Hi, I've got the next job for you. Grape growers thin their bunches under a trellis for weeks, arms up all day, and their shoulders give out first. I'd like us to make a passive arm support exoskeleton for them, with nothing to charge. With the upper arm level, each side should lift with up to 23 N, and the wearer should be able to turn that down to about 17 N. Most work is between level and 30 degrees above it, so the help has to last through that. It mustn't push up on an arm that's within 15 degrees of hanging, whatever the setting, and people differ in where they want help to start. It must never lock an arm, and they need to reach up to 135 degrees from hanging. Nothing may rest on the shoulders or neck.

It has to fit people from 155 to 175 cm tall, with waists of 65 to 100 cm and upper arms of 25 to 32 cm round. Total mass 2.7 kg at most. The rows are tight, so keep it within 80 mm of the outside of the upper arm. They work outdoors from 0 to 50 °C in dust, sweat and the odd shower, and whatever touches the body has to come off for washing. It should come apart by hand for the car, and there should be somewhere to hang snips on each side.

Plan on 500 a year. We have saws, lathes, mills and a press brake here, plus an assembly bench. Nearby there are firms for moulding, casting, extrusion, laser cutting, 3D printing, welding, springs, heat treatment, plating, rubber and sewing.

# The design

**What the arm asks for**

I put the middle of the cuff 147 mm from the shoulder pivot. 23 N there is 3.4 N m, and the moving arm's own weight takes about 0.5 N m more (estimate), so the spring must give 3.9 N m at level. It must give no lift near hanging and keep working to 120°.

The reaction goes down to the hips. With the unit's weight that is about 35 N a side. I also consider a snag of 100 N sideways at the shoulder.

**Getting the load past the shoulders**

| Choice | Option | Result |
|---|---|---|
| Load path | Back frame with harness | Two arms tip it with 2 × 23 N × 0.177 m = 8.1 N m. Over 0.4 m that is 20 N on chest straps. Loses |
| | One strut a side, from a belt | Nothing crosses the shoulders. Chosen |
| Lift | Torsion spring at the pivot | 3.9 N m at 90°, fading to zero at 150°, means 9.8 N m on a hanging arm. Loses |
| | Spring on a 14 mm crank, dead centre at 35° | Pulls a hanging arm down with 333 N × 14 mm × sin 35° = 2.7 N m. Loses |
| | Spring and cam | The same curve where help is wanted, a round park below. Chosen |
| Follower | Sliding shoe | 281 N × 0.15 × 37 mm = 1.6 N m of friction at level. Loses |
| | Ball bearing | Chosen |

**Cam and spring**

The spring lies inside the arm link and pushes a roller onto a fixed cam. An eccentric arc with 14 mm throw starts at 35° and runs to about 125°. A flatter arc then fades the torque out. Below 35° a 0.7 mm hump leads into the park, so a hanging link stays down.

The spring is 24 mm outside, of 3 mm wire with 13 working coils: 81,000 × 3⁴ / (8 × 21³ × 13) = 6.8 N/mm. At level it gives 213 to 281 N over the force screw's 10 mm. The cam's lever there is 13.9 mm, which makes 3.0 to 3.9 N m. At 120° it still gives 2.3 to 3.3 N m. The most it sees is 49 mm × 6.8 = 333 N, or about 800 MPa in the wire, so it is shot-peened. Its fatigue life, squeezed between 29 and 49 mm at each raise, has yet to be worked out.

The roller presses the 4 mm cam with 0.418 × √(333 × 200,000 / (4 × 7.24)) = 630 MPa. Soft stainless of 215 MPa yield would start to dent near 365 MPa, so the cam is 420 stainless at 52 HRC.

A sprung pin holds the cam in one of two seats, 15° apart, so help starts at 35 or 50°. Whether two starts suit enough people is to be tried. At 35 mm radius the pin carries 3.9 N m / 35 mm = 111 N.

**A strut that follows the body**

A spherical bearing at the hip lets the strut swing 15° each way and lean from 6° inward to 20° outward. A slot for the hip pin's tail stops the strut's lowest tube twisting. The tubes above it turn freely about the strut's axis, so the arm can sweep sideways.

Since the hip is free, the cuff steadies the strut with 23 × 177 / 468 = 9 N along the arm. Wearers must show whether the cuff slips under that; a stiff hip would fight every bend of the trunk.

The strut has three tubes: 25 × 1, 22 × 1.3 and 19 × 1 mm. Shoulder height above the hip changes by about a quarter of stature, so 200 mm of stature needs 50 mm. Five holes at 20 mm pitch give 80 mm.

The middle tube snaps over four prongs on a plug in the pipe. I estimate 20 N to push it in and 45 N to pull it out.

**Pieces, materials and processes**

At 1,000 arm units a year, stock tube, sheet and bar suit most pieces. The small round plastic parts are turned, so they need no moulds.

| Pieces | Material | Process and what it asks |
|---|---|---|
| Strut tubes, arm link | Aluminium 6063-T6; 6061-T6 for the hip pipe | Saw, turn the snap grooves, drill in jigs, mill the link; anodise. Inner groove within 36 mm of the tube's end |
| Head plates | Stainless 304, 2 mm | Laser; locating holes reamed in one jig |
| Hip plate, bracket | Stainless 304, 1.5 and 2 mm | Laser, fold, weld; bend radii, open corners |
| Tool hooks | Stainless 304 wire | Thread one end, bend |
| Cam | Stainless 420 | Laser blank, mill, harden; two holes for clamping |
| Hub, head block, posts, spring seat, index button | Aluminium 6061-T6 | Turn, anodise |
| End block, hanger clamp | Aluminium 6061-T6 | Mill |
| Hanger, cradle; backing plate | Aluminium 6061-T6; 5052-H32 | Laser; roll the cradle |
| Pivot and cuff pins, dowels; hip and index pins | Stainless 303; hardened 420 | Turn; mill the cuff pin's flats, broach the hip pin's socket |
| Collar, plug, cam spacers, index guide and cup, wheels, push rod; slide | Acetal | Turn; slit the plug, mill the slide |
| Lift springs; index springs | Spring steel; stainless 304 | Coil |
| Bumper; buffer | EPDM | Press-mould; cut from tube |
| Belt, cuff, cover | Fabric, foam, PP | Die-cut and sew; shape the cover over a last |

**Bought parts**

These are the hip bearings, 626 stainless ball bearings, flanged bushes, snap buttons, buckle, rings, eyelets, screws, nuts, washers, spacers, standard pins and clips. There are no cables or hoses.

**Keeping a loaded spring safe**

An empty link lifted over the hump flies up. The spring releases ½ × 6.8 × (49² − 29²) = 5.3 J, of which about 4 J reaches the rubber bumper. The wearer must lower the arms before opening the cuffs. An arm can slip out sooner, so a one-way rotary damper must slow the rising link. It also drags on an arm being raised, so its torque has to be tested for both, and it adds weight. A tie holds the hanging link to the strut for carrying.

With the link raised, backing the force screw out 40 mm leaves the spring slack. Only then may the end block come off.

**Assembly and service**

1. Sew the belt, set its eyelets, and screw the hip plates and bearings through it.
2. Fit plug, stop pin and collar to each pipe, then press in the hip pin from the belt's inside and attach the belt pad.
3. Build the head on one plate and close it with the other.
4. Pin the link to the head and slide on the hanger clamp. With the link raised, insert slide, spring and seat, fit the end block, then drive in the force screw.
5. Pull the slit cover up over link and strut, then fit hanger and cuff.
6. Slide the middle tubes onto the top tubes, and plug the arm units into the belt's pipes.

The belt and cuff pads, and the cuff straps, peel off hook tape for washing. The cover's slit gives access to the cam setting.

**Check against the brief**

The damper and the changes asked for below aren't yet in the model that follows, and hold up its release.

| Target | Verdict |
|---|---|
| 17 to 23 N at level | Calculated for the earlier cam seat and the middle cuff position, without friction; to be tested. Missed at the extremes: with the later seat and the cuff fully out, the strongest setting gives about 17 N. Does the buyer need 23 N there too? It takes (23 × 0.177 + 0.5) / 3.5 = 1.3 times the spring force, and more travel on the force screw: the weakest setting would otherwise give (1.3 × 3.0 − 0.5) / 0.147 = 23 N in the earlier seat. Also missed with the cuff fully in, where that seat's weakest setting still gives (3.0 − 0.5) / 0.117 = 21 N; 17 N there takes about 5 mm more screw travel even with the present spring |
| Help to 30° above level | Met in the earlier seat with the strut upright, 2.3 to 3.3 N m from the spring. The later seat fades later. Missed in the earlier seat with the strut tilted 15° forward: the link then stands at 120 + 15 = 135° from it, where the spring gives only about 1.2 to 1.8 N m. The eccentric arc must run on to 135° |
| No upward push within 15° of hanging | Met while the wearer stands: help starts 35° from the strut at the earliest, which is 35 − 15 = 20° from hanging with the strut tilted 15° forward. A seat at 20° would miss this once the strut tilts by more than 5°, so the cam has none. Missed when the wearer bends at the hips, as the belt then tips too: the earlier seat allows 35 − 15 = 20° of strut tilt, the later one 50 − 15 = 35°. Does the buyer need it on a bent wearer too? |
| Never locked, reach 135° | Met; 150° from the strut, which leaves 135° with the strut tilted 15° forward |
| Nothing on shoulders or neck | Met |
| 2.7 kg | Missed; about 2.9 kg estimated, without the dampers. Aluminium must replace stainless in the head plates, hip plates and hip brackets, about 0.48 kg in all. At equal thickness that saves 0.48 × (1 − 2.7 / 7.9) = 0.3 kg, which leaves about 0.1 kg for the dampers and any thicker metal; their thickness has to be worked out |
| Within 80 mm of the upper arm | Met without the damper; 65 mm from cuff lining to cover, and about 76 mm from a 25 cm arm centred in the cuff. The damper may stand out by 80 − 76 = 4 mm at most; to be checked |
| Stature 155 to 175 cm | 80 mm of adjustment; to be tried on wearers |
| Waist 65 to 100 cm | Strap reaches; to be tried. The pad is 662 mm long, and its lining adds 9 mm. A 65 cm waist leaves it 650 + 9π = 678 mm, so its ends stay about 7 mm apart; a pad 60 mm longer would lap itself |
| Upper arm 25 to 32 cm | Strap estimated for 24 to 38 cm; to be tried. A round 32 cm arm is 102 mm across, so the cuff is 102 mm wide inside; at 95 mm the arm would have to flatten by 7 mm to enter |
| Outdoors, 0 to 50 °C | To be tested. Only cloth shields the mechanism, and the hip bearing is dry and unsealed |
| Washable, apart by hand, place for snips | Washing partly missed: the pads peel off, and so do the cuff straps, whose fixed ends close with hook-and-loop tape, as a buckle would lie under the tail. But the waist straps, which can touch the body between the pad's ends, are sewn on. Slide buckles must replace that stitching; their place between the ring and the strap's tail has to be worked out. Hooks fitted; plug forces to be tested |
| Cost | Not costed |

Other weak spots:

- The hump presses the arm down with up to 1.4 N m just before help starts. If that bothers wearers in trials, the hump must be lower.
- A strut that nobody holds falls to its stop. This stays open: it needs a holder for putting on and taking off, which isn't designed yet.
- A 100 N snag with the strut at its longest puts about 170 MPa at the pipe's pivot holes and 205 MPa in the stop pin if the belt is held rigid. A 6063-T6 pipe and a 304 pin would have no margin there, so the pipe is 6061-T6, for 240 / 170 = 1.4, and the stop pin is hardened 420. On a wearer I expect the soft belt to turn first.

design.py (build123d, millimetres) builds the pieces and their assembly, and ends with product, the parts list, where each made piece names the folder of its shop programs. Its other words: bodies: what moves as one, the first standing still; joins: how the copies of a body hold; order: each copy with the way it comes from, and how far; show: about six seconds of the product at work; stands: false if it is held, hung or bolted down; mounted: what a wall, door or bench holds; in_place: wound, tied or threaded where it sits; yearly: how many are made in a year; spec: the ratings, loads, sizes and flows of such a product. Part 1 of 3:

FILE: design.py
"""Passive arm support exoskeleton: a waist belt and two plug-in arm units with a spring and cam at each shoulder."""
import math

from build123d import *


SIDES = (-1, 1)
WORN_HEIGHT, WORN_LEAN = 38.2, 6
HIP_LEAN = 6
HIP_SWING = {-1: -4, 1: 0}
SWIVEL = {-1: 30, 1: 15}  # outward from straight ahead
ELEVATION = {-1: 90, 1: 50}  # from hanging along the strut
CUFF_ROCK = {-1: -11, 1: 20}

# Belt, on the shell's outer face: back, corner, flat under the hip bracket, flank, end flat, front
BELT_BACK_X, BELT_BACK_HALF = 145, 14
CORNER_R, HIP_ANGLE, HIP_FLAT = 90, 50, 88
FLANK_R, END_ANGLE, END_FLAT = 110, 126, 20
FRONT_R = 90
BELT_H, SHELL_T, SHELL_CORNER = 126, 1, 18
BINDING_W, BINDING_T, BINDING_OVER = 10, 1, 1
STIFFENER_H, STIFFENER_T, STIFFENER_SHORT = 112, 1, 8
TAPE_W, TAPE_H, TAPE_T = 20, 80, 4  # hook-and-loop strips that hold the washable pad
PAD_H, PAD_RISE, PAD_END = 138, 2, 27.5
PAD_FOAM_T, LINING_T, LINING_EDGE = 8, 0.5, 4
EYELET_PITCH_X, EYELET_PITCH_Z, EYELET_DROP, EYELET_PUNCH = 64, 46, 4, 10.5
WEBBING_W, WEBBING_T, WEBBING_Z = 38, 1.5, 67
TAB_ANGLE, RING_REAR_ANGLE, RING_FRONT_ANGLE = 73, 92, 101
RING_BAR, RING_W, RING_CORNER = 4, 48, 4
BUCKLE_BAR_Y, BUCKLE_LOCK_Y, BUCKLE_SHIFT, BUCKLE_OUT = 33.5, 25.5, 13.5, 5.2
LAP_ANGLE, TAIL_ANGLE = 114, 120  # where a strap's sewn lap and its free tail end; for waists of 60 to 100 cm

# Hip, about the pivot: x along the belt, -y outward
HIP_Z = 66
BACKING_W, BACKING_H, BACKING_T = 40, 80, 2
PATCH_T, PATCH_SQUEEZE, PATCH_BOTTOM = 1.5, 0.5, -55  # a doubling of webbing under the hip plate, which the hip screws squeeze
HIP_PLATE_W, HIP_PLATE_T, HIP_TOP = 44, 1.5, 28
HIP_CORNER, TWIST_SLOT_W, TWIST_SLOT_H = 2, 11.2, 26  # the hip pin's tail runs in the slot, so the ball leans and swings but cannot twist
SHELF_Z, SHELF_W, SHELF_DEPTH, SHELF_ROOT = -66, 51, 61, 7
EAR_H, EAR_NOSE = 9, 5
WINDOW_W, WINDOW_NEAR, WINDOW_FAR, WINDOW_CORNER = 43.7, 14.1, 52.8, 16  # ends swing and lean
HOOK_X, HOOK_Y, HOOK_D, HOOK_THREAD_L, HOOK_SHANK, HOOK_R, HOOK_BEND, HOOK_TIP, HOOK_TURN = 20.5, 16, 3, 9, 13, 18, 110, 7, 30
BRACKET_W, BRACKET_H, BRACKET_T, BRACKET_HOLE = 42, 10.5, 2, 23
BRACKET_TOE = 2  # the channel runs down onto the shelf and is welded there too; its cut corners clear the plate's bend and let water out
RELIEF_W, RELIEF_H, RELIEF_Z, RELIEF_CORNER = 27, 13, -52.5, 4  # room in the channel for the pipe's foot
TAIL_PUNCH, BACKING_HOLE = 26, 16  # room in the belt for the hip pin's tail, and the pin's way in
FLANGE_PITCH, FLANGE_EAR, FLANGE_T, BOSS_D, BOSS_H = 42, 12, 4, 28, 10
BALL_D, BALL_W, BALL_BORE = 19, 12, 8
HIP_PIN_D, HIP_PIN_SEAT, HIP_PIN_HOLE, HIP_THREAD_L = 7.9, 7.8, 8, 13  # pressed through the plug, and clear in the pipe's walls
TAIL_D, TAIL_L, TAIL_KEY, TAIL_SOCKET = 11, 14, 5, 5
HIP_SPACER_D, HIP_SPACER_L = 12, 5
HIP_SWING_MOST, HIP_LEAN_LEAST, HIP_LEAN_MOST = 15, -6, 20  # the trunk bends 18 degrees forward over the belt
NUT_HOLE, NUT_PUNCH = 7.2, 7.5  # for the sleeve nuts, in metal and in cloth

# Strut, along z from the hip pivot
PIPE_D, PIPE_WALL, PIPE_FOOT, PIPE_TOP, DRAIN_D = 25, 1, -52, 194, 3
COLLAR_D, COLLAR_L, COLLAR_LIP = 28, 16, 4
BEAD_D, BEAD_W, BEAD_GROOVE_D, BEAD_GROOVE_W = 24.4, 2.5, 24.3, 3  # the collar snaps into a groove round the pipe
PLUG_D, PLUG_TOP, PLUG_SPIGOT_D, PLUG_SPIGOT_L = 22.8, 12, 19.1, 18
# Four prongs on the plug snap into a groove in the middle tube and leave it free to swivel: 20 N pushes the arm unit home, 45 N pulls it out
PRONG_L, PRONG_BORE, PRONG_SLIT, BARB_D, BARB_TIP, BARB_LAND, BARB_LEAD, BARB_BACK = 20, 14, 5, 20.2, 4, 1, 20, 40
CATCH_D, CATCH_W, CATCH_FROM = 20.5, 4, 32  # from the tube's foot
STOP_PIN_D, STOP_PIN_L, STOP_PIN_IN = 8, 45, 22
MID_D, MID_WALL, MID_TOP = 22, 1.3, 290.5  # the head plates land on it 1 mm past the shortest step, so the button always reaches that hole
HEIGHT_Z, HEIGHT_PITCH, HEIGHT_COUNT, HEIGHT_HOLE, HEIGHT_SINK = 243, 20, 5, 6.5, 7.7  # countersunk, to spare the finger on the button
TOP_D, TOP_WALL, TOP_BOTTOM, BUTTON_HOLE = 19, 1, 175, 6.3
SHOULDER_Z, SHOULDER_AHEAD = 425, 30

# Head, about the shoulder pivot: -x forward, z along the strut, y along the pivot
TUBE_END_Z, TUBE_SCREW_Z = -57, (-65, -85)
BLOCK_D, BLOCK_L, BLOCK_CAP = 16.7, 35, 2
PLATE_T, TONGUE_W = 2, 17
PLATE_NOSE_R, PLATE_EAR_R, PLATE_BACK_R, PLATE_HEEL, PLATE_THROAT = 11, 5.5, 45, (-28, 12), (8.5, 16.5, -5)
PLATE_WINDOW, PLATE_WINDOW_AT, TICK_D = 13, (25, 15), 2  # two notches in the plates' back edge mark the assist angles
ELEVATION_LEAST, ELEVATION_MOST = 2, 150
# Lower stop, of 70 Shore A: it stands 2.5 mm proud of the plates, and a link that drops into park squeezes it 1.5 mm
POST_D, POST_THREAD_L, SLEEVE_D, SLEEVE_L, LOWER_POST_S, LOWER_EAR_R = 8, 8, 14, 18, 46.5, 4.5
DOWEL_HOLE, DOWEL_PLAY = 6, 0.04  # the hub and two shouldered dowels hold the plates in line
# Upper stop, of 90 Shore A: a link that flies up empty brings 4 J, and runs 11 to 21 degrees into it with 1 kN; its two prongs bear beside the link's side walls
BUMPER_Z, BUMPER_H, BUMPER_PINS, BUMPER_NOSE_W, BUMPER_NOSE_L, BUMPER_GAP, BUMPER_PRONG = 32, 15, (23, 35), 28, 9.5, 12, 4
PIVOT_D, PIVOT_HEAD_D, PIVOT_HEAD_T, CLIP_GROOVE, CLIP_T = 8, 12, 2, 6, 0.7  # groove to DIN 6799
HUB_D, HUB_SPIGOT, HUB_PROUD, SPACER_D = 14, 12, 0.35, 17.5  # the hub's ends take the link's side thrust
BUSH_D, BUSH_L, BUSH_FLANGE, BUSH_FLANGE_T = 10, 5.5, 15, 1

# Cam, as the link rises: a round park with no torque; a hump up to ASSIST_START, which holds a hanging link down with 1.4 N m; an eccentric arc, whose lever
# is 14 mm from level to 120 degrees; a flat arc that fades the torque out toward the upper stop, where the cuff comes in line with the strut; and a round dwell.
CAM_T, CAM_R, CAM_THROW, ASSIST_START, PARK_DEPTH, FADE_R, DWELL_R = 4, 44.5, 14, 35, 0.7, 100, 24.5
CAM_RIM, CAM_WEB, CAM_POCKET_W, CAM_POCKET_SWEEP, CAM_POCKET_FILLET = 4.5, 1.5, 17, 100, 1  # a blind pocket behind the track saves weight
CAM_HEEL, CAM_CORNER = -18, 7
CAM_CLAMPS, CAM_CLAMP_R, CAM_CLAMP_D = (ASSIST_START, 190), 16, 5.5  # tooling holes, near the hub, so that the link's walls cross no opening
THUMB_TIP, THUMB_W, THUMB_ROOT = 50, 7, (11, 47.5, 5.5)  # a thumb tab behind the cover's slit turns the cam; its root's angle, radius and corner
INDEX_ANGLE, INDEX_R, INDEX_STEP, INDEX_SLOT, CAM_STOP_R = -80, 35, 15, 4.4, 22  # two assist angles; a dowel ends the travel at each
INDEX_D, INDEX_NECK, INDEX_THREAD, INDEX_THREAD_L, INDEX_TRAVEL = 7, 4, 3, 4.5, 5
GUIDE_D, GUIDE_SPIGOT, GUIDE_POCKET, GUIDE_FLOOR = 15, 12, 8.2, 2
BUTTON_D, BUTTON_T, BUTTON_HUB = 12, 2, 6
INDEX_SPRING_D, INDEX_SPRING_WIRE, INDEX_SPRING_COILS, INDEX_SPRING_FREE = 7.6, 0.6, 4, 18

# Link, along -x from the shoulder pivot
LINK_W, LINK_WALL, LINK_CORNER, LINK_L = 30, 2, 3, 200
FORK_S, FORK_R, FORK_TAPER_S, FORK_CORNER, CAM_SLOT_W, CAM_SLOT_S = 14, 12, 12, 3.5, 5.5, 46
ROLLER_D, ROLLER_W, AXLE_D, AXLE_L, AXLE_HOLE = 19, 6, 6, 24, 5.9  # bearing 626, stainless and sealed
WHEEL_D, WHEEL_W, WHEEL_HUB, WHEEL_HUB_L = 25.7, 4.5, 9, 0.6  # two wheels beside the roller take the cam's side thrust onto the link's wall
SLIDE_W, SLIDE_H, SLIDE_NOSE, SLIDE_L, SLIDE_SLOT_W, SLIDE_SLOT_S, SLIDE_EDGE = 25.5, 25, 7.5, 25, 16.6, 13.5, 1
ROD_FLANGE_D, ROD_FLANGE_T, ROD_D, ROD_L, ROD_SPIGOT_D, ROD_SPIGOT_L = 24, 4, 16, 30, 10, 8
SPRING_D, SPRING_WIRE, SPRING_COILS, SPRING_FREE = 24, 3, 13, 107  # 6.8 N/mm, shot-peened; 210 to 280 N at level
SEAT_T, SEAT_L, SEAT_POCKET = 5, 10, 3
END_W, END_L, END_CAP, END_LEAD, END_EDGE, END_SCREW_Z, END_SCREW_DEPTH = 25.6, 12, 3, 0.5, 1, 8, 8
# The force screw works over its last 10 mm; backed out 40 mm it leaves the spring slack with the link raised, to fit or take off the end block
FORCE_SCREW, FORCE_SCREW_L, FORCE_PITCH, FORCE_TRAVEL, FORCE_OUT = 8, 60, 1.25, 10, 2

# Hanger and cuff
HANGER_S, HANGER_PITCH, HANGER_TRAVEL, HANGER_SLOT = 78, 14, 30, 5.2
CLAMP_L, CLAMP_WALL, CLAMP_FLOOR, CLAMP_LUG, CLAMP_LUG_TOP, CLAMP_EDGE = 24, 2, 3, 10, 7, 2  # a slit collar round the link, whose lug is tapped for the hanger
CLAMP_SLIT_Z, CLAMP_SLIT, CLAMP_SCREW, CLAMP_THREAD_L = -12, 1, 3, 14  # at 0.5 N m the collar holds 400 N along the link
HANGER_W, HANGER_T, HANGER_ANGLE, HANGER_ROOT_R, HANGER_THROAT_R = 22, 4, 30, 30, 10
CUFF_S, CUFF_Z, CUFF_DROP = 147, 43, 20
CUFF_BUSH_BORE, CUFF_BUSH_D, CUFF_BUSH_FLANGE, CUFF_WASHER_T = 10, 12, 18, 2  # the cradle rocks between the bush's flange and a nylon washer
CUFF_PIN_HEAD_T, CUFF_PIN_RIM, CUFF_PIN_CROWN = 1.5, 0.6, 12  # the head is as wide as that flange, and crowned to spare the pad
KEY_D, KEY_FLATS, KEY_L, KEY_PLAY = 8.4, 7, 3.6, 0.2  # the cuff pin's spigot has two flats, and cannot turn in the hanger
CRADLE_W, CRADLE_T, CRADLE_R, CRADLE_OUTER_H, CRADLE_INNER_H, CRADLE_CORNER = 34, 3, 57.5, 47, 23, 2
SLOT_W, SLOT_H, SLOT_CORNER, LADDER_Y, INNER_SLOT_Y = 26, 4, 1, (34, 41), 16
CUFF_W, CUFF_FOAM_T, CUFF_CLOTH_T, CUFF_LINING_T, CUFF_HEM, CUFF_EDGING_T, CUFF_GAP, CUFF_CORNER = 108, 4, 1, 0.5, 5, 5, 10, 40
CUFF_SEAM, SEAM_W, SEAM_T = 82, 4, 0.5  # a twin-stitched tape where each flap bends, in degrees from the top
CRADLE_TAPE_W, CRADLE_TAPE_T = 25, 1  # hook tape, to which the washable cuff clings
STRAP_W, STRAP_T = 25, 1
STRAP_LAP, STRAP_LAP_FROM, STRAP_LAP_BEND, LAP_TAPE_T = 36, 10, 5, 2  # the fixed end passes round the cradle's top bar, and hook-and-loop tape holds it under itself
# Loop tape covers the strap from the top bar to the hooks on its tail, so it closes on upper arms of 24 to 38 cm
STRAP_TAPE_T, STRAP_LOOPS_TO, STRAP_HOOKS_FROM = 1, 25, 21  # in degrees from the top
STRAP_HOOKS_END, STRAP_END = 36, 26  # from the top bar

# Cover: a sock of four-way stretch mesh, slit up the back and shut there by hook-and-loop tape. Both have the cloth for a level link;
# it stretches 15 % at 120 degrees, and under 30 % at the stops. Seam points are x, z, run of the rounded edge, fullness.
COVER_T, COVER_NOSE_S, COVER_HALF, COVER_TAPER, COVER_OPENING = 1.5, 171, 23, 0.025, 31
COVER_BACK, COVER_CORNER, COVER_TOP, COVER_BOTTOM = 57, 15, 44, -60
WELT_W, WELT_H = 3, 1  # the seam stands proud
SLIT_D, SLIT_X, COVER_TAPE_W, COVER_TAPE_END = 14, 52, 20, 40  # the slit runs into the strut's opening
LUG_SLEEVE_W, LUG_SLEEVE_H, LUG_SLEEVE_Z, LUG_SLEEVE_ROOT, LUG_SLIDE = 25, 34, -3.5, 1, 20  # the opening for the hanger clamp runs on toward the tip, so the cloth slides as it stretches
# Under a lowered link the spare cloth lies in a pressed pleat, which opens as the link rises
PLEATS, PLEAT_GAP, PLEAT_LIP = {-1: [], 1: [((-69.5, -45), (-59, -20))]}, 1, 2  # mouth and tip, on the link
HEM_W, HEM_T, HEM_END_S, HEM_GRIP = 16, 1.5, 181, 0.2  # an elastic band round the link's tip, drawn tight
NECK_W, NECK_Z = 6, -58  # and one round the strut
# Back-to-back hook-and-loop tape, sewn to the hem, ties the hanging link to the strut for carrying and putting on; in use it is wound round the hem
TIE_W, TIE_T, TIE_END = 10, 1, 2
SEAM_TOP = [(-200, 18.5, 14, 4.5), (-172, 18.5, 14, 4.5), (-150, 24, 17, 3.2), (-124, 27, 19, 2.8), (-97, 27.5, 20, 2.8), (-68, 30, 22, 2.8)]  # on the link
SEAM_BOTTOM = [(-101, -29, 21, 2.6), (-128, -25, 19, 2.8), (-151, -23, 17, 3.2), (-172, -18.5, 14, 4.5), (-200, -18.5, 14, 4.5)]  # on the link
SEAM_BACK = [(40, COVER_TOP + 1, 16, 2.6), (53, COVER_TOP - 4, 13, 2.6), (COVER_BACK, 25, 16, 2.8), (COVER_BACK, 3, 19, 2.8), (COVER_BACK, -20, 19, 2.8), (COVER_BACK, -42, 16, 2.6),
             (52, COVER_BOTTOM + 3, 13, 2.5), (34, COVER_BOTTOM, 17, 2.3)]  # on the head
SEAM_HEAD = {  # on the head, as the cloth falls at each link's elevation
    -1: [(-41, 42, 26, 2.4), (-20, 53, 28, 2.2), (-3, 58, 28, 2.2), (18, 54, 24, 2.2), *SEAM_BACK, (10, -55, 24, 2.3), (-14, -50, 26, 2.3), (-40, -43, 27, 2.3), (-70, -35, 24, 2.4)],
    # to clear the upper stop
    1: [(-47, 4, 21, 2.8), (-27, 25, 19, 2.8), (-8, 42, 15, 3), (16, 45, 15, 2.8), *SEAM_BACK, (15, -60, 20, 2.2), (-3, -62, 22, 2.2), (-21, -69, 23, 2.3), (-40, -77, 22, 2.4)],
}

# Bought parts
EYELET_HOLE, EYELET_RIM, EYELET_DOME, EYELET_SHEET, EYELET_ROLL = 10, 18, 2, 0.25, 1.4
BUCKLE_W, BUCKLE_H, BUCKLE_L, BUCKLE_SOCKET, BUCKLE_SLOT, BUCKLE_BAR, BUCKLE_WALL, BUCKLE_MOUTH = 43.5, 8.5, 71, 49, 4, 4, 1.5, 7.5
BUCKLE_POCKET = 30.6
SNAP_D, SNAP_STAND, SNAP_W, SNAP_T, SNAP_L = 6, 3.2, 8, 0.5, 38
NUT_L, NUT_D, NUT_HEAD, NUT_HEAD_T, NUT_KEY, NUT_SOCKET, NUT_THREAD_L = 15, 7, 14, 1.8, 4, 3.5, 12.3  # sleeve nut M5
WASHER_D, WASHER_BORE, WASHER_T = 15, 5.3, 1.5
BUTTON_HEADS = {3: (5.7, 1.65, 2), 4: (7.6, 2.2, 2.5), 5: (9.5, 2.75, 3), 8: (14, 4.4, 5)}  # ISO 7380: head, height, key
CLEAR = {3: 3.4, 4: 4.5, 5: 5.5}
PLAY, TIGHT, LEAD = 0.1, 0.08, 0.3  # running clearance, press fit in plastics, and the chamfer that leads a pin into its bore

SNUG = 0.95  # a hole in rubber, as a share of what it grips


def sin(degrees):
    return math.sin(math.radians(degrees))


def cos(degrees):
    return math.cos(math.radians(degrees))


def tan(degrees):
    return math.tan(math.radians(degrees))


def polar(angle, radius, up=0):
    """A place in the head's plane: along a link at that elevation, and up from its axis."""
    return -radius * sin(angle) + up * -cos(angle), -radius * cos(angle) + up * sin(angle)


def roller_at(elevation):
    """How far from the pivot the cam's eccentric arc holds the roller's axle."""
    past = elevation - ASSIST_START
    return CAM_THROW * cos(past) + math.sqrt((CAM_R - CAM_THROW + ROLLER_D / 2) ** 2 - (CAM_THROW * sin(past)) ** 2)


def on_belt(centre, angle, radius, on=0):
    """A place on the left half of the belt: round a centre from the back, then straight on toward the front."""
    return centre[0] + radius * cos(angle) - on * sin(angle), centre[1] - radius * sin(angle) - on * cos(angle)


CORNER = (BELT_BACK_X - CORNER_R, -BELT_BACK_HALF)
FLANK = on_belt(CORNER, HIP_ANGLE, CORNER_R - FLANK_R, HIP_FLAT)
FRONT = on_belt(FLANK, END_ANGLE, FLANK_R - FRONT_R, END_FLAT)
HIP_AT = on_belt(CORNER, HIP_ANGLE, CORNER_R, HIP_FLAT / 2)
PAD_DEPTH = SHELL_T + STIFFENER_T + TAPE_T + LINING_T + PAD_FOAM_T / 2
STRAP_OUT, LAYER = BINDING_T + WEBBING_T / 2, WEBBING_T + PLAY
RING_LOOP = (RING_BAR + WEBBING_T) / 2 + PLAY
RING_REAR, RING_FRONT = (on_belt(FLANK, a, FLANK_R + STRAP_OUT + RING_LOOP + PLAY) for a in (RING_REAR_ANGLE, RING_FRONT_ANGLE))
BUCKLE_X = FRONT[0] - FRONT_R - STRAP_OUT - BUCKLE_OUT
EYELET_GRIP = SHELL_T + STIFFENER_T
EYELETS = [(i * EYELET_PITCH_X / 2, k * EYELET_PITCH_Z / 2 - EYELET_DROP) for i in (-1, 1) for k in (-1, 1)]
HIP_SCREWS = [(0, k * FLANGE_PITCH / 2) for k in (-1, 1)]
HIP_PLATE_OUT = PATCH_T - PATCH_SQUEEZE
WEB_OUT = HIP_PLATE_OUT + HIP_PLATE_T + BRACKET_H
BALL_OUT = WEB_OUT + BALL_W / 2
PIPE_OUT = BALL_W / 2 + HIP_SPACER_L + PIPE_D / 2
PLATE_IN, PLATE_OUT = TOP_D / 2, TOP_D / 2 + PLATE_T
CAM_SIDE = CAM_T / 2 + 2 * PLAY
LINK_IN = LINK_W / 2 - LINK_WALL
SLEEVE_WALL = (SLEEVE_D - SNUG * POST_D) / 2
BUMPER_DOWEL, UPPER_POST = ((x, BUMPER_Z) for x in BUMPER_PINS)
LOWER_POST = polar(ELEVATION_LEAST, LOWER_POST_S, -(LINK_W + SLEEVE_D) / 2)
INDEX_AT, CAM_DOWEL = polar(INDEX_ANGLE, INDEX_R), polar(INDEX_ANGLE, CAM_STOP_R)
INDEX_SEATS = [polar(INDEX_ANGLE + k * INDEX_STEP, INDEX_R) for k in (-1, -0.5, 0)]  # a seat at each end, and the middle of the slot between them
CAM_HOLES = [polar(angle, CAM_CLAMP_R) for angle in CAM_CLAMPS]
CAM_STOP_ARC = [polar(INDEX_ANGLE - INDEX_STEP / 2 + k * (INDEX_STEP / 2 - math.degrees(PLAY / CAM_STOP_R)), CAM_STOP_R) for k in (-1, 0, 1)]
CAM_POCKET_ARC = [Vector(polar(ASSIST_START, CAM_THROW)) + polar(ASSIST_START + k * CAM_POCKET_SWEEP, CAM_R - CAM_THROW - CAM_RIM - CAM_POCKET_W / 2) for k in (-1, 0, 1)]
PLATE_REAMED = {(0, 0): HUB_SPIGOT, INDEX_AT: GUIDE_SPIGOT, CAM_DOWEL: DOWEL_HOLE, BUMPER_DOWEL: DOWEL_HOLE}
FADE_OFF = FADE_R - DWELL_R  # the flat arc touches both the eccentric arc and the dwell
ASSIST_END = ASSIST_START + 180 - math.degrees(math.acos((CAM_THROW ** 2 + FADE_OFF ** 2 - (FADE_R - CAM_R + CAM_THROW) ** 2) / (2 * CAM_THROW * FADE_OFF)))
BUTTON_Y = PLATE_OUT + INDEX_TRAVEL
INDEX_SHOULDER = BUTTON_Y + BUTTON_T - INDEX_THREAD_L
INDEX_SPRING_Y = CAM_SIDE + GUIDE_FLOOR
PIVOT_HALF = LINK_IN - BUSH_FLANGE_T + BUSH_L + PLAY
SEAT_S = LINK_L + END_CAP + FORCE_OUT - FORCE_SCREW_L + SEAT_POCKET
HANGER_Y = LINK_W / 2 + CLAMP_LUG
CLAMP_IN = LINK_W / 2 + PLAY
CLAMP_SCREW_Y, CLAMP_BOTTOM = HANGER_Y - CLAMP_LUG / 2, -CLAMP_IN - CLAMP_FLOOR
HANGER_SCREWS = [-HANGER_S + k * HANGER_PITCH / 2 for k in (-1, 1)]
END_SCREWS = [(END_L / 2 - LINK_L, k * END_SCREW_Z) for k in (-1, 1)]
CRADLE_Y = HANGER_Y + HANGER_T + CUFF_WASHER_T
CUFF_PIN_D, CUFF_PIN_L = CUFF_BUSH_BORE - 0.04, CUFF_WASHER_T + CRADLE_T + BUSH_FLANGE_T + 2 * PLAY
CRADLE_MID, CUFF_R = CRADLE_R + CRADLE_T / 2, CRADLE_R - CRADLE_TAPE_T
LOW, HIGH = (Align.CENTER, Align.CENTER, Align.MIN), (Align.CENTER, Align.CENTER, Align.MAX)


def spring_length(side):
    return SEAT_S - SEAT_T - roller_at(ELEVATION[side]) - SLIDE_L - ROD_FLANGE_T


# Strips and plates are drawn round wheels (x, y, radius): a positive radius turns left, 0 is an end.
def straights(wheels):
    """Start, end and direction of each straight run from wheel to wheel."""
    runs = []
    for (x0, y0, r0), (x1, y1, r1) in zip(wheels, wheels[1:]):
        length = math.sqrt(max((x1 - x0) ** 2 + (y1 - y0) ** 2 - (r1 - r0) ** 2, 0))
        heading = math.atan2(y1 - y0, x1 - x0) - math.atan2(r1 - r0, length if length > 1e-3 else 0)
        left = Vector(-math.sin(heading), math.cos(heading))
        runs.append((Vector(x0, y0) - left * r0, Vector(x1, y1) - left * r1, Vector(left.Y, -left.X)))
    return runs


def course(runs, aside=0):
    """The lines of these runs and the arcs between them, moved to the left by aside."""
    runs = [(a + Vector(-d.Y, d.X) * aside, b + Vector(-d.Y, d.X) * aside, d) for a, b, d in runs]
    lines = [Edge.make_line(a, b) for a, b, d in runs if (b - a).length > 1e-3]
    return lines + [Edge.make_tangent_arc(b, d, after[0]) for (a, b, d), after in zip(runs, runs[1:])]


def band(wheels, thickness):
    """The section of a strip whose middle passes round the wheels."""
    runs = straights(wheels)
    ends = [(p, Vector(-d.Y, d.X) * thickness / 2) for p, d in ((runs[0][0], runs[0][2]), runs[-1][1:])]
    return Face(Wire(course(runs, thickness / 2) + course(runs, -thickness / 2) + [Edge.make_line(p - n, p + n) for p, n in ends]))


def outline(wheels):
    """The face inside a closed run round the wheels."""
    runs = straights(wheels + wheels[:1])
    return Face(Wire(course(runs) + [Edge.make_tangent_arc(runs[-1][1], runs[-1][2], runs[0][0])]))


def strip(wheels, thickness, width):
    with BuildPart() as part:
        extrude(band(wheels, thickness), width / 2, dir=(0, 0, 1), both=True)
    return part.part


def round_the_waist(left):
    """From the right end round the back to the left end."""
    return [(x, -y, r) for x, y, r in reversed(left)] + left


def belt_wheels(out, end):
    return round_the_waist([(*CORNER, -CORNER_R - out), (*FLANK, -FLANK_R - out), (*on_belt(FLANK, END_ANGLE, FLANK_R + out, end), 0)])


def belt_planes(centre, angle, radius, on, z=0):
    """Planes on both halves of the belt that look outward, with y up."""
    x, y = on_belt(centre, angle, radius, on)
    return [Plane((x, -s * y, z), x_dir=(-s * sin(angle), cos(angle), 0), z_dir=(cos(angle), s * sin(angle), 0)) for s in SIDES]


SHELL_WHEELS = belt_wheels(-SHELL_T / 2, END_FLAT)
BINDING_WHEELS = belt_wheels(BINDING_T / 2, END_FLAT + BINDING_OVER)
STIFFENER_WHEELS = belt_wheels(-SHELL_T - STIFFENER_T / 2, END_FLAT - STIFFENER_SHORT)
PAD_WHEELS = belt_wheels(-PAD_DEPTH, PAD_END)
TAB_WHEELS = [(*on_belt(FLANK, TAB_ANGLE, FLANK_R + WEBBING_T / 2, -2), 0), (*FLANK, -FLANK_R - WEBBING_T / 2), (*RING_REAR, RING_LOOP),
              (*FLANK, FLANK_R + WEBBING_T / 2 + LAYER), (*on_belt(FLANK, TAB_ANGLE, FLANK_R + WEBBING_T / 2 + LAYER, -2), 0)]
STRAP_ON, STRAP_BACK = FLANK_R + STRAP_OUT, FLANK_R + STRAP_OUT + LAYER
WAIST_STRAP_WHEELS = [(*on_belt(FLANK, LAP_ANGLE, STRAP_BACK + PLAY), 0), (*RING_FRONT, RING_LOOP), (*FLANK, -STRAP_ON), (*FRONT, -FRONT_R - STRAP_OUT),
                      (BUCKLE_X + 2.2, 1.2 - BUCKLE_LOCK_Y, 3), (BUCKLE_X - 0.5, -BUCKLE_LOCK_Y, 4.2), (BUCKLE_X + 1.2, 1.5 - BUCKLE_BAR_Y, -2.3),
                      (*FRONT, FRONT_R + STRAP_OUT + LAYER), (*FLANK, STRAP_BACK), (*on_belt(FLANK, TAIL_ANGLE, STRAP_BACK, -2), 0)]
BRACKET_BEND = 1.5 * BRACKET_T
BRACKET_WHEELS = [(BRACKET_T / 2 - BRACKET_W / 2, 0, 0), *[(s * (BRACKET_W / 2 - 2 * BRACKET_T), 2 * BRACKET_T - BRACKET_H, BRACKET_BEND) for s in SIDES], (BRACKET_W / 2 - BRACKET_T / 2, 0, 0)]
HEM_IN, NECK_IN = LINK_W / 2 - HEM_GRIP, PLATE_OUT - HEM_GRIP
HEM_CORNERS = [(i * (HEM_IN - LINK_CORNER), k * (HEM_IN - LINK_CORNER), LINK_CORNER + HEM_T / 2) for i, k in ((1, -1), (1, 1), (-1, 1), (-1, -1))]
HEM_WHEELS = [(PLAY, -HEM_IN - HEM_T / 2, 0), *HEM_CORNERS, (-PLAY, -HEM_IN - HEM_T / 2, 0)]
TIE_R, TIE_STEP = LINK_CORNER + HEM_T + TIE_T / 2, TIE_T + 2 * PLAY
TIE_WHEELS = [(HEM_IN - LINK_CORNER - TIE_END, LINK_CORNER - HEM_IN - TIE_R, 0), *[(x, y, TIE_R) for x, y, r in HEM_CORNERS], *[(x, y, TIE_R + TIE_STEP) for x, y, r in HEM_CORNERS[:3]],
              (LINK_CORNER - HEM_IN - TIE_R - TIE_STEP, HEM_IN - LINK_CORNER - TIE_END, 0)]
NECK_CORNERS = [(i * (TOP_D / 2 - HEM_GRIP - HEM_T), k * (NECK_IN - HEM_T), 1.5 * HEM_T) for i, k in ((1, -1), (1, 1), (-1, 1), (-1, -1))]
NECK_WHEELS = [(PLAY, -NECK_IN - HEM_T / 2, 0), *NECK_CORNERS, (-PLAY, -NECK_IN - HEM_T / 2, 0)]
COVER_TAPE_R, COVER_TAPE_X = COVER_CORNER - 1.5 * COVER_T, COVER_BACK - COVER_CORNER
COVER_TAPE_WHEELS = [(SHOULDER_AHEAD + TOP_D / 2 + HEM_T - HEM_GRIP, COVER_BOTTOM + 1.5 * COVER_T, 0), (COVER_TAPE_X, COVER_BOTTOM + COVER_CORNER, COVER_TAPE_R),
                     (COVER_TAPE_X, COVER_TOP - COVER_CORNER, COVER_TAPE_R), (COVER_TAPE_END, COVER_TOP - 1.5 * COVER_T, 0)]
CRADLE_WHEELS = [(-CRADLE_MID, CRADLE_OUTER_H, 0), (0, 0, CRADLE_MID), (CRADLE_MID, CRADLE_INNER_H, 0)]
CRADLE_TAPE_WHEELS = [(-CUFF_R - CRADLE_TAPE_T / 2, SLOT_H, 0), (0, 0, CUFF_R + CRADLE_TAPE_T / 2), (CUFF_R + CRADLE_TAPE_T / 2, SLOT_H, 0)]
OUTER_BAR, INNER_BAR = (-CRADLE_MID, (LADDER_Y[1] + SLOT_H / 2 + CRADLE_OUTER_H) / 2), (CRADLE_MID, (INNER_SLOT_Y + SLOT_H / 2 + CRADLE_INNER_H) / 2)
STRAP_AT, STRAP_R, STRAP_EYE, LOOPS_EYE = (-0.7, 3), CUFF_R + STRAP_T / 2 + PLAY, 3.1, 3.5  # the lap lifts the strap off the cuff on the outer side
LOOPS_UP, HOOKS_UP, TAIL_UP = (STRAP_T + STRAP_TAPE_T) / 2, STRAP_T / 2 + 1.5 * STRAP_TAPE_T + PLAY, STRAP_T + 2 * STRAP_TAPE_T + PLAY


def on_strap(along, up):
    """A place beside the cuff strap's first run, from the top bar toward the cuff."""
    start, end, ahead = straights([(*OUTER_BAR, -STRAP_EYE), (*STRAP_AT, -STRAP_R)])[0]
    return start.X + along * ahead.X - up * ahead.Y, start.Y + along * ahead.Y + up * ahead.X


def on_tail(angle, on):
    """A place in the tapes under the strap's tail: round from the top, then straight on."""
    x, y = polar(180 + angle, STRAP_R + HOOKS_UP, on)
    return STRAP_AT[0] + x, STRAP_AT[1] + y


LAP_TAPE_WHEELS = [(*on_strap(end, -(STRAP_T + LAP_TAPE_T) / 2), 0) for end in (STRAP_LAP_FROM, STRAP_LAP_FROM + STRAP_LAP)]
CUFF_STRAP_WHEELS = [(*on_strap(STRAP_LAP_FROM + STRAP_LAP, -STRAP_T - LAP_TAPE_T), 0), (*on_strap(STRAP_LAP_FROM, -STRAP_T - LAP_TAPE_T - STRAP_LAP_BEND), STRAP_LAP_BEND), (*OUTER_BAR, -STRAP_EYE),
                     (*STRAP_AT, -STRAP_R), (*INNER_BAR, LOOPS_EYE + LOOPS_UP), (*STRAP_AT, STRAP_R + TAIL_UP), (*on_strap(STRAP_END, TAIL_UP), 0)]
STRAP_LOOPS_WHEELS = [(*on_strap(0, LOOPS_UP), 0), (*STRAP_AT, -STRAP_R - LOOPS_UP), (*INNER_BAR, LOOPS_EYE), (*STRAP_AT, STRAP_R + HOOKS_UP), (*on_tail(STRAP_LOOPS_TO, -1), 0)]
STRAP_TAPE_WHEELS = [(*on_tail(STRAP_HOOKS_FROM, 1), 0), (*STRAP_AT, STRAP_R + HOOKS_UP), (*on_strap(STRAP_HOOKS_END, HOOKS_UP), 0)]
CAM_WHEELS = [(0, 0, DWELL_R), (*polar(ASSIST_END, -FADE_OFF), FADE_R), (*polar(ASSIST_START, CAM_THROW), CAM_R - CAM_THROW), (0, 0, CAM_R - PARK_DEPTH),
              (*polar(CAM_HEEL, CAM_R - PARK_DEPTH - CAM_CORNER), CAM_CORNER), (*polar(INDEX_ANGLE + INDEX_STEP, INDEX_R), CAM_CORNER),
              (*polar(INDEX_ANGLE + THUMB_ROOT[0], THUMB_ROOT[1]), -THUMB_ROOT[2]), (*polar(INDEX_ANGLE, THUMB_TIP - THUMB_W / 2), THUMB_W / 2),
              (*polar(INDEX_ANGLE - THUMB_ROOT[0], THUMB_ROOT[1]), -THUMB_ROOT[2]), (*INDEX_SEATS[0], CAM_CORNER)]


# Waist belt
def round_off(part, z, radius):
    """The corner edges at both ends of a belt layer, rounded."""
    corners = [e for e in part.edges().filter_by(GeomType.LINE) if e.length < 2 and abs(abs(e.center().Z) - z) < 1e-3]
    return fillet(ShapeList(corners).sort_by(Axis.X)[:4], radius)


def hip_punches():
    with BuildPart() as punches:
        with BuildSketch(*belt_planes(CORNER, HIP_ANGLE, CORNER_R, HIP_FLAT / 2, HIP_Z - BELT_H / 2)):
            with Locations(*EYELETS):
                Circle(EYELET_PUNCH / 2)
            with Locations(*HIP_SCREWS):
                Circle(NUT_PUNCH / 2)
            Circle(TAIL_PUNCH / 2)
        extrude(amount=PAD_DEPTH, both=True)
    return punches.part


def make_belt_shell():
    with BuildPart() as shell:
        extrude(band(SHELL_WHEELS, SHELL_T), BELT_H / 2, dir=(0, 0, 1), both=True)
        round_off(shell, BELT_H / 2, SHELL_CORNER)
        add(hip_punches(), mode=Mode.SUBTRACT)
    return shell.part


def make_belt_binding():
    """The upper half; the lower is the same, turned over."""
    with BuildPart() as field:
        extrude(band(belt_wheels(BINDING_T / 2, END_FLAT + BINDING_OVER - BINDING_W), BINDING_T + 0.5), BELT_H / 2 + BINDING_OVER - BINDING_W, dir=(0, 0, 1), both=True)
        round_off(field, BELT_H / 2 + BINDING_OVER - BINDING_W, SHELL_CORNER + BINDING_OVER - BINDING_W)
    with BuildPart() as binding:
        extrude(band(BINDING_WHEELS, BINDING_T), BELT_H / 2 + BINDING_OVER, dir=(0, 0, 1), both=True)
        round_off(binding, BELT_H / 2 + BINDING_OVER, SHELL_CORNER + BINDING_OVER)
        add(field.part, mode=Mode.SUBTRACT)
        split(bisect_by=Plane.XY)
    return binding.part


def make_belt_stiffener():
    with BuildPart() as stiffener:
        extrude(band(STIFFENER_WHEELS, STIFFENER_T), STIFFENER_H / 2, dir=(0, 0, 1), both=True)
        round_off(stiffener, STIFFENER_H / 2, SHELL_CORNER - STIFFENER_SHORT)
        add(hip_punches(), mode=Mode.SUBTRACT)
    return stiffener.part


def make_hook_tape():
    with BuildPart() as tape:
        with BuildSketch():
            RectangleRounded(TAPE_W, TAPE_H, TAPE_T)
        extrude(amount=TAPE_T)
    return tape.part


def pad_form(less, below=0):
    """The belt pad's outside, less so much all over."""
    with BuildPart() as pad:
        extrude(Pos(0, 0, -below) * Face(Wire(course(straights(PAD_WHEELS))).offset_2d(PAD_FOAM_T / 2 + LINING_T - less)), PAD_H - less + below, dir=(0, 0, 1))
        fillet(pad.faces().sort_by(Axis.Z)[-1].edges(), LINING_EDGE - less)
    return pad.part


def make_belt_lining():
    with BuildPart() as lining:
        add(pad_form(0))
        add(pad_form(LINING_T, 1), mode=Mode.SUBTRACT)
    return lining.part


def make_belt_foam():
    return strip(PAD_WHEELS, PAD_FOAM_T, PAD_H - LINING_EDGE)


def make_ring_tab():
    return strip(TAB_WHEELS, WEBBING_T, WEBBING_W)


def make_waist_strap():
    return strip(WAIST_STRAP_WHEELS, WEBBING_T, WEBBING_W)


# Hip
TAIL_END, TAIL_SHOULDER, HIP_PIN_TIP = -BALL_W / 2 - TAIL_L, -BALL_W / 2 - PLAY, PIPE_OUT + PIPE_D / 2 + PLAY
HIP_TAP_DRILL, HIP_DRILL_L, TAIL_DRILL_L = 4.2, HIP_THREAD_L + 3, TAIL_SOCKET + 2
HIP_PIN = [(TAIL_KEY, TAIL_END), (TAIL_D, TAIL_END, 0.5), (TAIL_D, TAIL_SHOULDER, LEAD), (HIP_PIN_D, TAIL_SHOULDER), (HIP_PIN_D, HIP_PIN_TIP, LEAD), (5, HIP_PIN_TIP),  # M5
           (5, HIP_PIN_TIP - HIP_THREAD_L), (HIP_TAP_DRILL, HIP_PIN_TIP - HIP_THREAD_L), (HIP_TAP_DRILL, HIP_PIN_TIP - HIP_DRILL_L), (0, HIP_PIN_TIP - HIP_DRILL_L - 0.3 * HIP_TAP_DRILL),
           (0, TAIL_END + TAIL_DRILL_L + 0.3 * TAIL_KEY), (TAIL_KEY, TAIL_END + TAIL_DRILL_L)]


def make_hip_pin():
    """It turns in the bearing's ball. The washer seats on its tip, so the screw puts no squeeze on the pipe; a key in the tail holds it meanwhile."""
    with BuildPart() as pin:
        add(turned(HIP_PIN))
        with BuildSketch(Plane.XY.offset(TAIL_END)):
            RegularPolygon(TAIL_KEY / 2, 6, major_radius=False)
        extrude(amount=TAIL_SOCKET, mode=Mode.SUBTRACT)
    return pin.part


def make_hip_patch():
    with BuildPart() as patch:
        with BuildSketch():
            with Locations((0, (HIP_TOP + PATCH_BOTTOM) / 2)):
                RectangleRounded(WEBBING_W, HIP_TOP - PATCH_BOTTOM, 2)
            with Locations(*HIP_SCREWS):
                Circle(NUT_PUNCH / 2, mode=Mode.SUBTRACT)
            Circle(TAIL_PUNCH / 2, mode=Mode.SUBTRACT)
        extrude(amount=PATCH_T)
    return patch.part


def make_backing_plate():
    with BuildPart() as plate:
        with BuildSketch():
            RectangleRounded(BACKING_W, BACKING_H, 8)
            with Locations(*HIP_SCREWS):
                Circle(NUT_HOLE / 2, mode=Mode.SUBTRACT)
            Circle(BACKING_HOLE / 2, mode=Mode.SUBTRACT)
        extrude(amount=BACKING_T)
    return plate.part


def shelf_holes():
    with BuildSketch() as holes:
        with Locations((0, -(WINDOW_NEAR + WINDOW_FAR) / 2)):
            RectangleRounded(WINDOW_W, WINDOW_FAR - WINDOW_NEAR, WINDOW_CORNER)
        with Locations((-HOOK_X, -HOOK_Y), (HOOK_X, -HOOK_Y)):
            Circle(CLEAR[HOOK_D] / 2)
    return holes.sketch


def make_hip_plate():
    t, bend = HIP_PLATE_T, 1.5 * HIP_PLATE_T
    upright = [(-t / 2, HIP_TOP, 0), (-2 * t, SHELF_Z + t, -bend), (-SHELF_ROOT, SHELF_Z - t / 2, 0)]
    ears = [(-SHELF_W / 2 - bend, SHELF_Z - t + EAR_H, 0), *[(s * SHELF_W / 2, SHELF_Z + t, bend) for s in SIDES], (SHELF_W / 2 + bend, SHELF_Z - t + EAR_H, 0)]
    with BuildPart() as plate:
        extrude(Plane.YZ * band(upright, t), HIP_PLATE_W / 2, dir=(1, 0, 0), both=True)
        extrude(Plane.XZ.offset(SHELF_ROOT) * band(ears, t), SHELF_DEPTH - SHELF_ROOT, dir=(0, -1, 0))
        chamfer(plate.edges().filter_by(Axis.X).group_by(Axis.Y)[0].group_by(Axis.Z)[-1], EAR_NOSE)
        fillet(plate.edges().filter_by(Axis.Y).group_by(Axis.Z)[-1], HIP_CORNER)
        with BuildSketch(Plane.XZ):
            with Locations(*HIP_SCREWS):
                Circle(NUT_HOLE / 2)
            SlotOverall(TWIST_SLOT_H, TWIST_SLOT_W, rotation=90)
        extrude(amount=t, mode=Mode.SUBTRACT)
        extrude(Pos(0, 0, SHELF_Z) * shelf_holes(), -t, mode=Mode.SUBTRACT)
    return plate.part


def bracket_holes():
    with BuildSketch() as holes:
        Circle(BRACKET_HOLE / 2)
        with Locations(*HIP_SCREWS):
            Circle(CLEAR[5] / 2)
        with Locations((0, RELIEF_Z)):
            RectangleRounded(RELIEF_W, RELIEF_H, RELIEF_CORNER)
    return holes.sketch


def make_hip_bracket():
    with BuildPart() as bracket:
        extrude(Pos(0, 0, SHELF_Z) * band(BRACKET_WHEELS, BRACKET_T), HIP_TOP - SHELF_Z, dir=(0, 0, 1))
        chamfer(bracket.edges().filter_by(Axis.X).group_by(Axis.Y)[-1].group_by(Axis.Z)[0], BRACKET_TOE)
        extrude(Plane.XZ * bracket_holes(), BRACKET_H, mode=Mode.SUBTRACT)
    return bracket.part


def make_tool_hook():
    with BuildPart() as hook:
        with BuildLine() as wire:
            shank = Line((0, 0, 0), (0, 0, -HOOK_SHANK))
            bend = TangentArc(shank @ 1, (HOOK_R * (1 - cos(HOOK_BEND)), 0, -HOOK_SHANK - HOOK_R * sin(HOOK_BEND)), tangent=shank % 1)
            Line(bend @ 1, bend @ 1 + (bend % 1) * HOOK_TIP)
        with BuildSketch():
            Circle(HOOK_D / 2)
        sweep(path=wire.line)
    return hook.part


# Strut
def tube(outside, wall, z0, z1, holes=()):
    """A length of tube along z; holes are height, angle round the tube and diameter, each through one wall."""
    with BuildPart() as part:
        with BuildSketch(Plane.XY.offset(z0)):
            Circle(outside / 2)
            Circle(outside / 2 - wall, mode=Mode.SUBTRACT)
        extrude(amount=z1 - z0)
        for z, angle, d in holes:
            with Locations(Plane((0, 0, z), z_dir=(cos(angle), sin(angle), 0))):
                Cylinder(d / 2, outside, align=LOW, mode=Mode.SUBTRACT)
    return part.part


def turned(profile):
    """A body of revolution about z through points (diameter, z, chamfer)."""
    with BuildPart() as part:
        with BuildSketch(Plane.XZ):
            Polygon(*[(d / 2, z) for d, z in chamfered(profile)], align=None)
        revolve(axis=Axis.Z)
    return part.part


def chamfered(profile):
    points = []
    for k, (d, z, *edge) in enumerate(profile):
        for near in (profile[k - 1], profile[(k + 1) % len(profile)]) if edge else ():
            way = Vector((near[0] - d) / 2, near[1] - z).normalized() * edge[0]
            points.append((d + 2 * way.X, z + way.Y))
        points += [] if edge else [(d, z)]
    return points


PIPE_HOLES = [(0, 90, HIP_PIN_HOLE), (0, -90, HIP_PIN_HOLE), (PLUG_TOP + DRAIN_D / 2, 90, DRAIN_D)]
MID_HOLES = [(HEIGHT_Z + (k - HEIGHT_COUNT // 2) * HEIGHT_PITCH, 0, HEIGHT_HOLE) for k in range(HEIGHT_COUNT)]
TOP_HOLES = [(HEIGHT_Z, 0, BUTTON_HOLE), *[(SHOULDER_Z + z, angle, CLEAR[4]) for z in TUBE_SCREW_Z for angle in (90, -90)]]
COLLAR_BORE, COLLAR_GUIDE, COLLAR_FOOT = PIPE_D + 0.05, MID_D + 0.25, COLLAR_LIP - COLLAR_L
COLLAR = [(BEAD_D, COLLAR_FOOT, 0.6), (COLLAR_D, COLLAR_FOOT, 0.4), (COLLAR_D, COLLAR_LIP, 1), (COLLAR_GUIDE, COLLAR_LIP, 0.6), (COLLAR_GUIDE, 0), (BEAD_D, 0)]
BEAD_GROOVE_Z = PIPE_TOP + COLLAR_FOOT + (BEAD_W - BEAD_GROOVE_W) / 2
PLUG_TIP, STOP_PIN_SEAT, STOP_PIN_HOLE = PLUG_TOP + PLUG_SPIGOT_L + PRONG_L, PIPE_FOOT + STOP_PIN_IN, STOP_PIN_D - 0.1
BARB_Z = PLUG_TIP - BARB_TIP - BARB_LAND
JOURNAL = [(PLUG_SPIGOT_D, PLUG_TOP), (PLUG_SPIGOT_D, BARB_Z - (BARB_D - PLUG_SPIGOT_D) / 2 / tan(BARB_BACK)), (BARB_D, BARB_Z), (BARB_D, BARB_Z + BARB_LAND)]
PLUG = [(STOP_PIN_HOLE, PIPE_FOOT, LEAD), (PLUG_D, PIPE_FOOT, 0.5), (PLUG_D, PLUG_TOP, LEAD), *JOURNAL, (BARB_D - 2 * BARB_TIP * tan(BARB_LEAD), PLUG_TIP),
        (PRONG_BORE, PLUG_TIP), (PRONG_BORE, PLUG_TIP - PRONG_L), (0, PLUG_TIP - PRONG_L), (0, STOP_PIN_SEAT + 0.3 * STOP_PIN_HOLE), (STOP_PIN_HOLE, STOP_PIN_SEAT)]

def make_hip_pipe():
    with BuildPart() as part:
        add(tube(PIPE_D, PIPE_WALL, PIPE_FOOT, PIPE_TOP, PIPE_HOLES))
        add(Pos(0, 0, BEAD_GROOVE_Z) * ring(COLLAR_D, BEAD_GROOVE_D, BEAD_GROOVE_W), mode=Mode.SUBTRACT)
    return part.part


def make_middle_tube():
    with BuildPart() as part:
        add(tube(MID_D, MID_WALL, PLUG_TOP, MID_TOP, MID_HOLES))
        chamfer([end.outer_wire().edge() for end in part.faces().filter_by(Plane.XY)], LEAD)
        with Locations(*[Plane((MID_D / 2, 0, z), z_dir=(1, 0, 0)) for z, angle, d in MID_HOLES]):
            CounterSinkHole(HEIGHT_HOLE / 2, HEIGHT_SINK / 2, MID_WALL, counter_sink_angle=90)
        with Locations((0, 0, PLUG_TOP + CATCH_FROM)):
            Cylinder(CATCH_D / 2, CATCH_W, align=LOW, mode=Mode.SUBTRACT)
    return part.part


def make_top_tube():
    return tube(TOP_D, TOP_WALL, TOP_BOTTOM, SHOULDER_Z + TUBE_END_Z, TOP_HOLES)


def make_pipe_collar():
    with BuildPart() as collar:
        add(turned(COLLAR))
        Cylinder(COLLAR_BORE / 2, -COLLAR_FOOT - BEAD_W, align=HIGH, mode=Mode.SUBTRACT)  # leaves the bead at the mouth
    return collar.part


def make_thrust_plug():
    with BuildPart() as plug:
        add(turned(PLUG))
        with Locations((0, 0, PLUG_TIP)):
            for turn in (0, 90):
                Box(PLUG_D, PRONG_SLIT, PRONG_L, rotation=(0, 0, turn), align=HIGH, mode=Mode.SUBTRACT)
        with Locations(Plane.XZ):
            Cylinder(HIP_PIN_SEAT / 2, PIPE_D, mode=Mode.SUBTRACT)
    return plug.part


# Head
BLOCK = [(0, -BLOCK_L), (BLOCK_D, -BLOCK_L, 1), (BLOCK_D, 0), (TOP_D - 0.4, 0), (TOP_D - 0.4, BLOCK_CAP, 0.5), (0, BLOCK_CAP)]
HUB_FIT, HUB_END, CAM_BORE = HUB_SPIGOT - DOWEL_PLAY, PLATE_OUT + HUB_PROUD, HUB_D + PLAY
HUB = [(PIVOT_D, -HUB_END, LEAD), (HUB_FIT, -HUB_END, LEAD), (HUB_FIT, -PLATE_IN), (HUB_D, -PLATE_IN, LEAD), (HUB_D, PLATE_IN, LEAD), (HUB_FIT, PLATE_IN), (HUB_FIT, HUB_END, LEAD),
       (PIVOT_D, HUB_END, LEAD)]
DOWEL_FIT = DOWEL_HOLE - DOWEL_PLAY
DOWEL = [(0, -PLATE_OUT), (DOWEL_FIT, -PLATE_OUT, LEAD), (DOWEL_FIT, -PLATE_IN), (POST_D, -PLATE_IN, LEAD), (POST_D, PLATE_IN, LEAD), (DOWEL_FIT, PLATE_IN), (DOWEL_FIT, PLATE_OUT, LEAD), (0, PLATE_OUT)]
SPACER = [(HUB_D + 2 * PLAY, CAM_SIDE, LEAD), (SPACER_D, CAM_SIDE, LEAD), (SPACER_D, PLATE_IN, LEAD), (HUB_D + 2 * PLAY, PLATE_IN, LEAD)]
GUIDE_OUTSIDE = [(GUIDE_D, CAM_SIDE, LEAD), (GUIDE_D, PLATE_IN), (GUIDE_SPIGOT + TIGHT, PLATE_IN), (GUIDE_SPIGOT + TIGHT, PLATE_OUT, LEAD)]
GUIDE = [(INDEX_D + PLAY, CAM_SIDE, LEAD), *GUIDE_OUTSIDE, (INDEX_D + PLAY, PLATE_OUT, LEAD)]
CUP = [(INDEX_NECK + PLAY, CAM_SIDE, LEAD), *GUIDE_OUTSIDE, (GUIDE_POCKET, PLATE_OUT, LEAD), (GUIDE_POCKET, INDEX_SPRING_Y), (INDEX_NECK + PLAY, INDEX_SPRING_Y)]
INDEX_TIP, INDEX_RELIEF_D, INDEX_RELIEF_W = BUTTON_Y + BUTTON_T, INDEX_THREAD - 0.7, 1
INDEX_PIN = [(0, -PLATE_OUT), (INDEX_D, -PLATE_OUT, 0.4), (INDEX_D, CAM_SIDE, 0.4), (INDEX_NECK, CAM_SIDE), (INDEX_NECK, INDEX_SHOULDER), (INDEX_RELIEF_D, INDEX_SHOULDER),
             (INDEX_RELIEF_D, INDEX_SHOULDER + INDEX_RELIEF_W), (INDEX_THREAD, INDEX_SHOULDER + INDEX_RELIEF_W), (INDEX_THREAD, INDEX_TIP, 0.35), (0, INDEX_TIP)]
BUTTON = [(INDEX_THREAD, INDEX_SHOULDER), (BUTTON_HUB, INDEX_SHOULDER, LEAD), (BUTTON_HUB, BUTTON_Y), (BUTTON_D, BUTTON_Y), (BUTTON_D, INDEX_TIP, 0.6), (INDEX_THREAD, INDEX_TIP)]
POST_CORE = PLATE_IN - POST_THREAD_L
POST = [(4, -PLATE_IN), (POST_D, -PLATE_IN, LEAD), (POST_D, PLATE_IN, LEAD), (4, PLATE_IN), (4, POST_CORE), (3.3, POST_CORE), (3.3, -POST_CORE), (4, -POST_CORE)]  # M4 at both ends
PIVOT_PIN_D, PIVOT_GROOVE_W, PIVOT_TIP, PIVOT_TOP = PIVOT_D - 0.04, CLIP_T + 0.1, -PIVOT_HALF - 2.5, PIVOT_HALF + PIVOT_HEAD_T
PIVOT_PIN = [(0, PIVOT_TIP), (PIVOT_PIN_D, PIVOT_TIP, 0.6), (PIVOT_PIN_D, -PIVOT_HALF - PIVOT_GROOVE_W), (CLIP_GROOVE, -PIVOT_HALF - PIVOT_GROOVE_W), (CLIP_GROOVE, -PIVOT_HALF),
             (PIVOT_PIN_D, -PIVOT_HALF), (PIVOT_PIN_D, PIVOT_HALF), (PIVOT_HEAD_D, PIVOT_HALF), (PIVOT_HEAD_D, PIVOT_TOP, 0.5), (0, PIVOT_TOP)]


def make_head_block():
    with BuildPart() as block:
        add(turned(BLOCK))
        with Locations(*[Plane((0, 0, z - TUBE_END_Z), z_dir=(0, 1, 0)) for z in TUBE_SCREW_Z]):
            Cylinder(4 / 2, TOP_D, mode=Mode.SUBTRACT)  # M4
    return block.part


def make_head_plate():
    clear, back = LINK_W / 2 - 1, SHOULDER_AHEAD + TONGUE_W / 2  # a relief where the hanging link's wall begins; the tongue's back edge
    with BuildPart() as plate:
        with BuildSketch():
            add(outline([(SHOULDER_AHEAD, TUBE_SCREW_Z[1], TONGUE_W / 2), (back + PLATE_HEEL[1], PLATE_HEEL[0], -PLATE_HEEL[1]), (0, 0, PLATE_BACK_R),
                         (*UPPER_POST, PLATE_EAR_R), (*BUMPER_DOWEL, PLATE_EAR_R), PLATE_THROAT, (0, 0, PLATE_NOSE_R), (*polar(0, FORK_S, -clear), -2),
                         (*LOWER_POST, LOWER_EAR_R), (back - TONGUE_W - 1, TUBE_END_Z + BLOCK_CAP, -1)]))
            for place, d in (*PLATE_REAMED.items(), (PLATE_WINDOW_AT, PLATE_WINDOW)):
                with Locations(place):
                    Circle(d / 2, mode=Mode.SUBTRACT)
            with Locations(UPPER_POST, LOWER_POST, *[(SHOULDER_AHEAD, z) for z in TUBE_SCREW_Z]):
                Circle(CLEAR[4] / 2, mode=Mode.SUBTRACT)
            with Locations(*[polar(INDEX_ANGLE + k * INDEX_STEP, PLATE_BACK_R) for k in (0, 1)]):
                Circle(TICK_D / 2, mode=Mode.SUBTRACT)
        extrude(amount=PLATE_T)
    return plate.part


def make_cam():
    with BuildPart() as cam:
        with BuildSketch():
            add(outline(CAM_WHEELS))
            with Locations(*CAM_HOLES):
                Circle(CAM_CLAMP_D / 2, mode=Mode.SUBTRACT)
            SlotArc(Edge.make_three_point_arc(*CAM_STOP_ARC), POST_D + 2 * PLAY, mode=Mode.SUBTRACT)
            SlotArc(Edge.make_three_point_arc(*INDEX_SEATS), INDEX_SLOT, mode=Mode.SUBTRACT)
            with Locations(*INDEX_SEATS[::2]):
                Circle((INDEX_D + 2 * PLAY) / 2, mode=Mode.SUBTRACT)
        extrude(amount=CAM_T)
        with BuildSketch(Plane.XY.offset(CAM_WEB)):
            SlotArc(Edge.make_three_point_arc(*CAM_POCKET_ARC), CAM_POCKET_W)
        extrude(amount=CAM_T, mode=Mode.SUBTRACT)
        fillet(cam.faces().filter_by(Plane.XY).sort_by(Axis.Z)[1].edges(), CAM_POCKET_FILLET)
        with Locations((0, 0, CAM_T)):
            CounterSinkHole(CAM_BORE / 2, CAM_BORE / 2 + LEAD, counter_sink_angle=90)
    return cam.part


def make_cam_hub():
    """It carries cam and spacers between the plates, and gives the pivot pin one bore to pass. The cam's seat is anodised, and gets water-resistant PTFE grease before the cam goes on."""
    return turned(HUB)


def make_head_dowel():
    return turned(DOWEL)


def make_cam_spacer():
    return turned(SPACER)


def make_index_guide():
    return turned(GUIDE)


def make_index_cup():
    return turned(CUP)


def make_index_pin():
    """Its thick end locks the cam; pressed in, its neck passes along the cam's slot."""
    return turned(INDEX_PIN)


def make_index_button():
    """Screwed onto the pin with thread lock."""
    return turned(BUTTON)
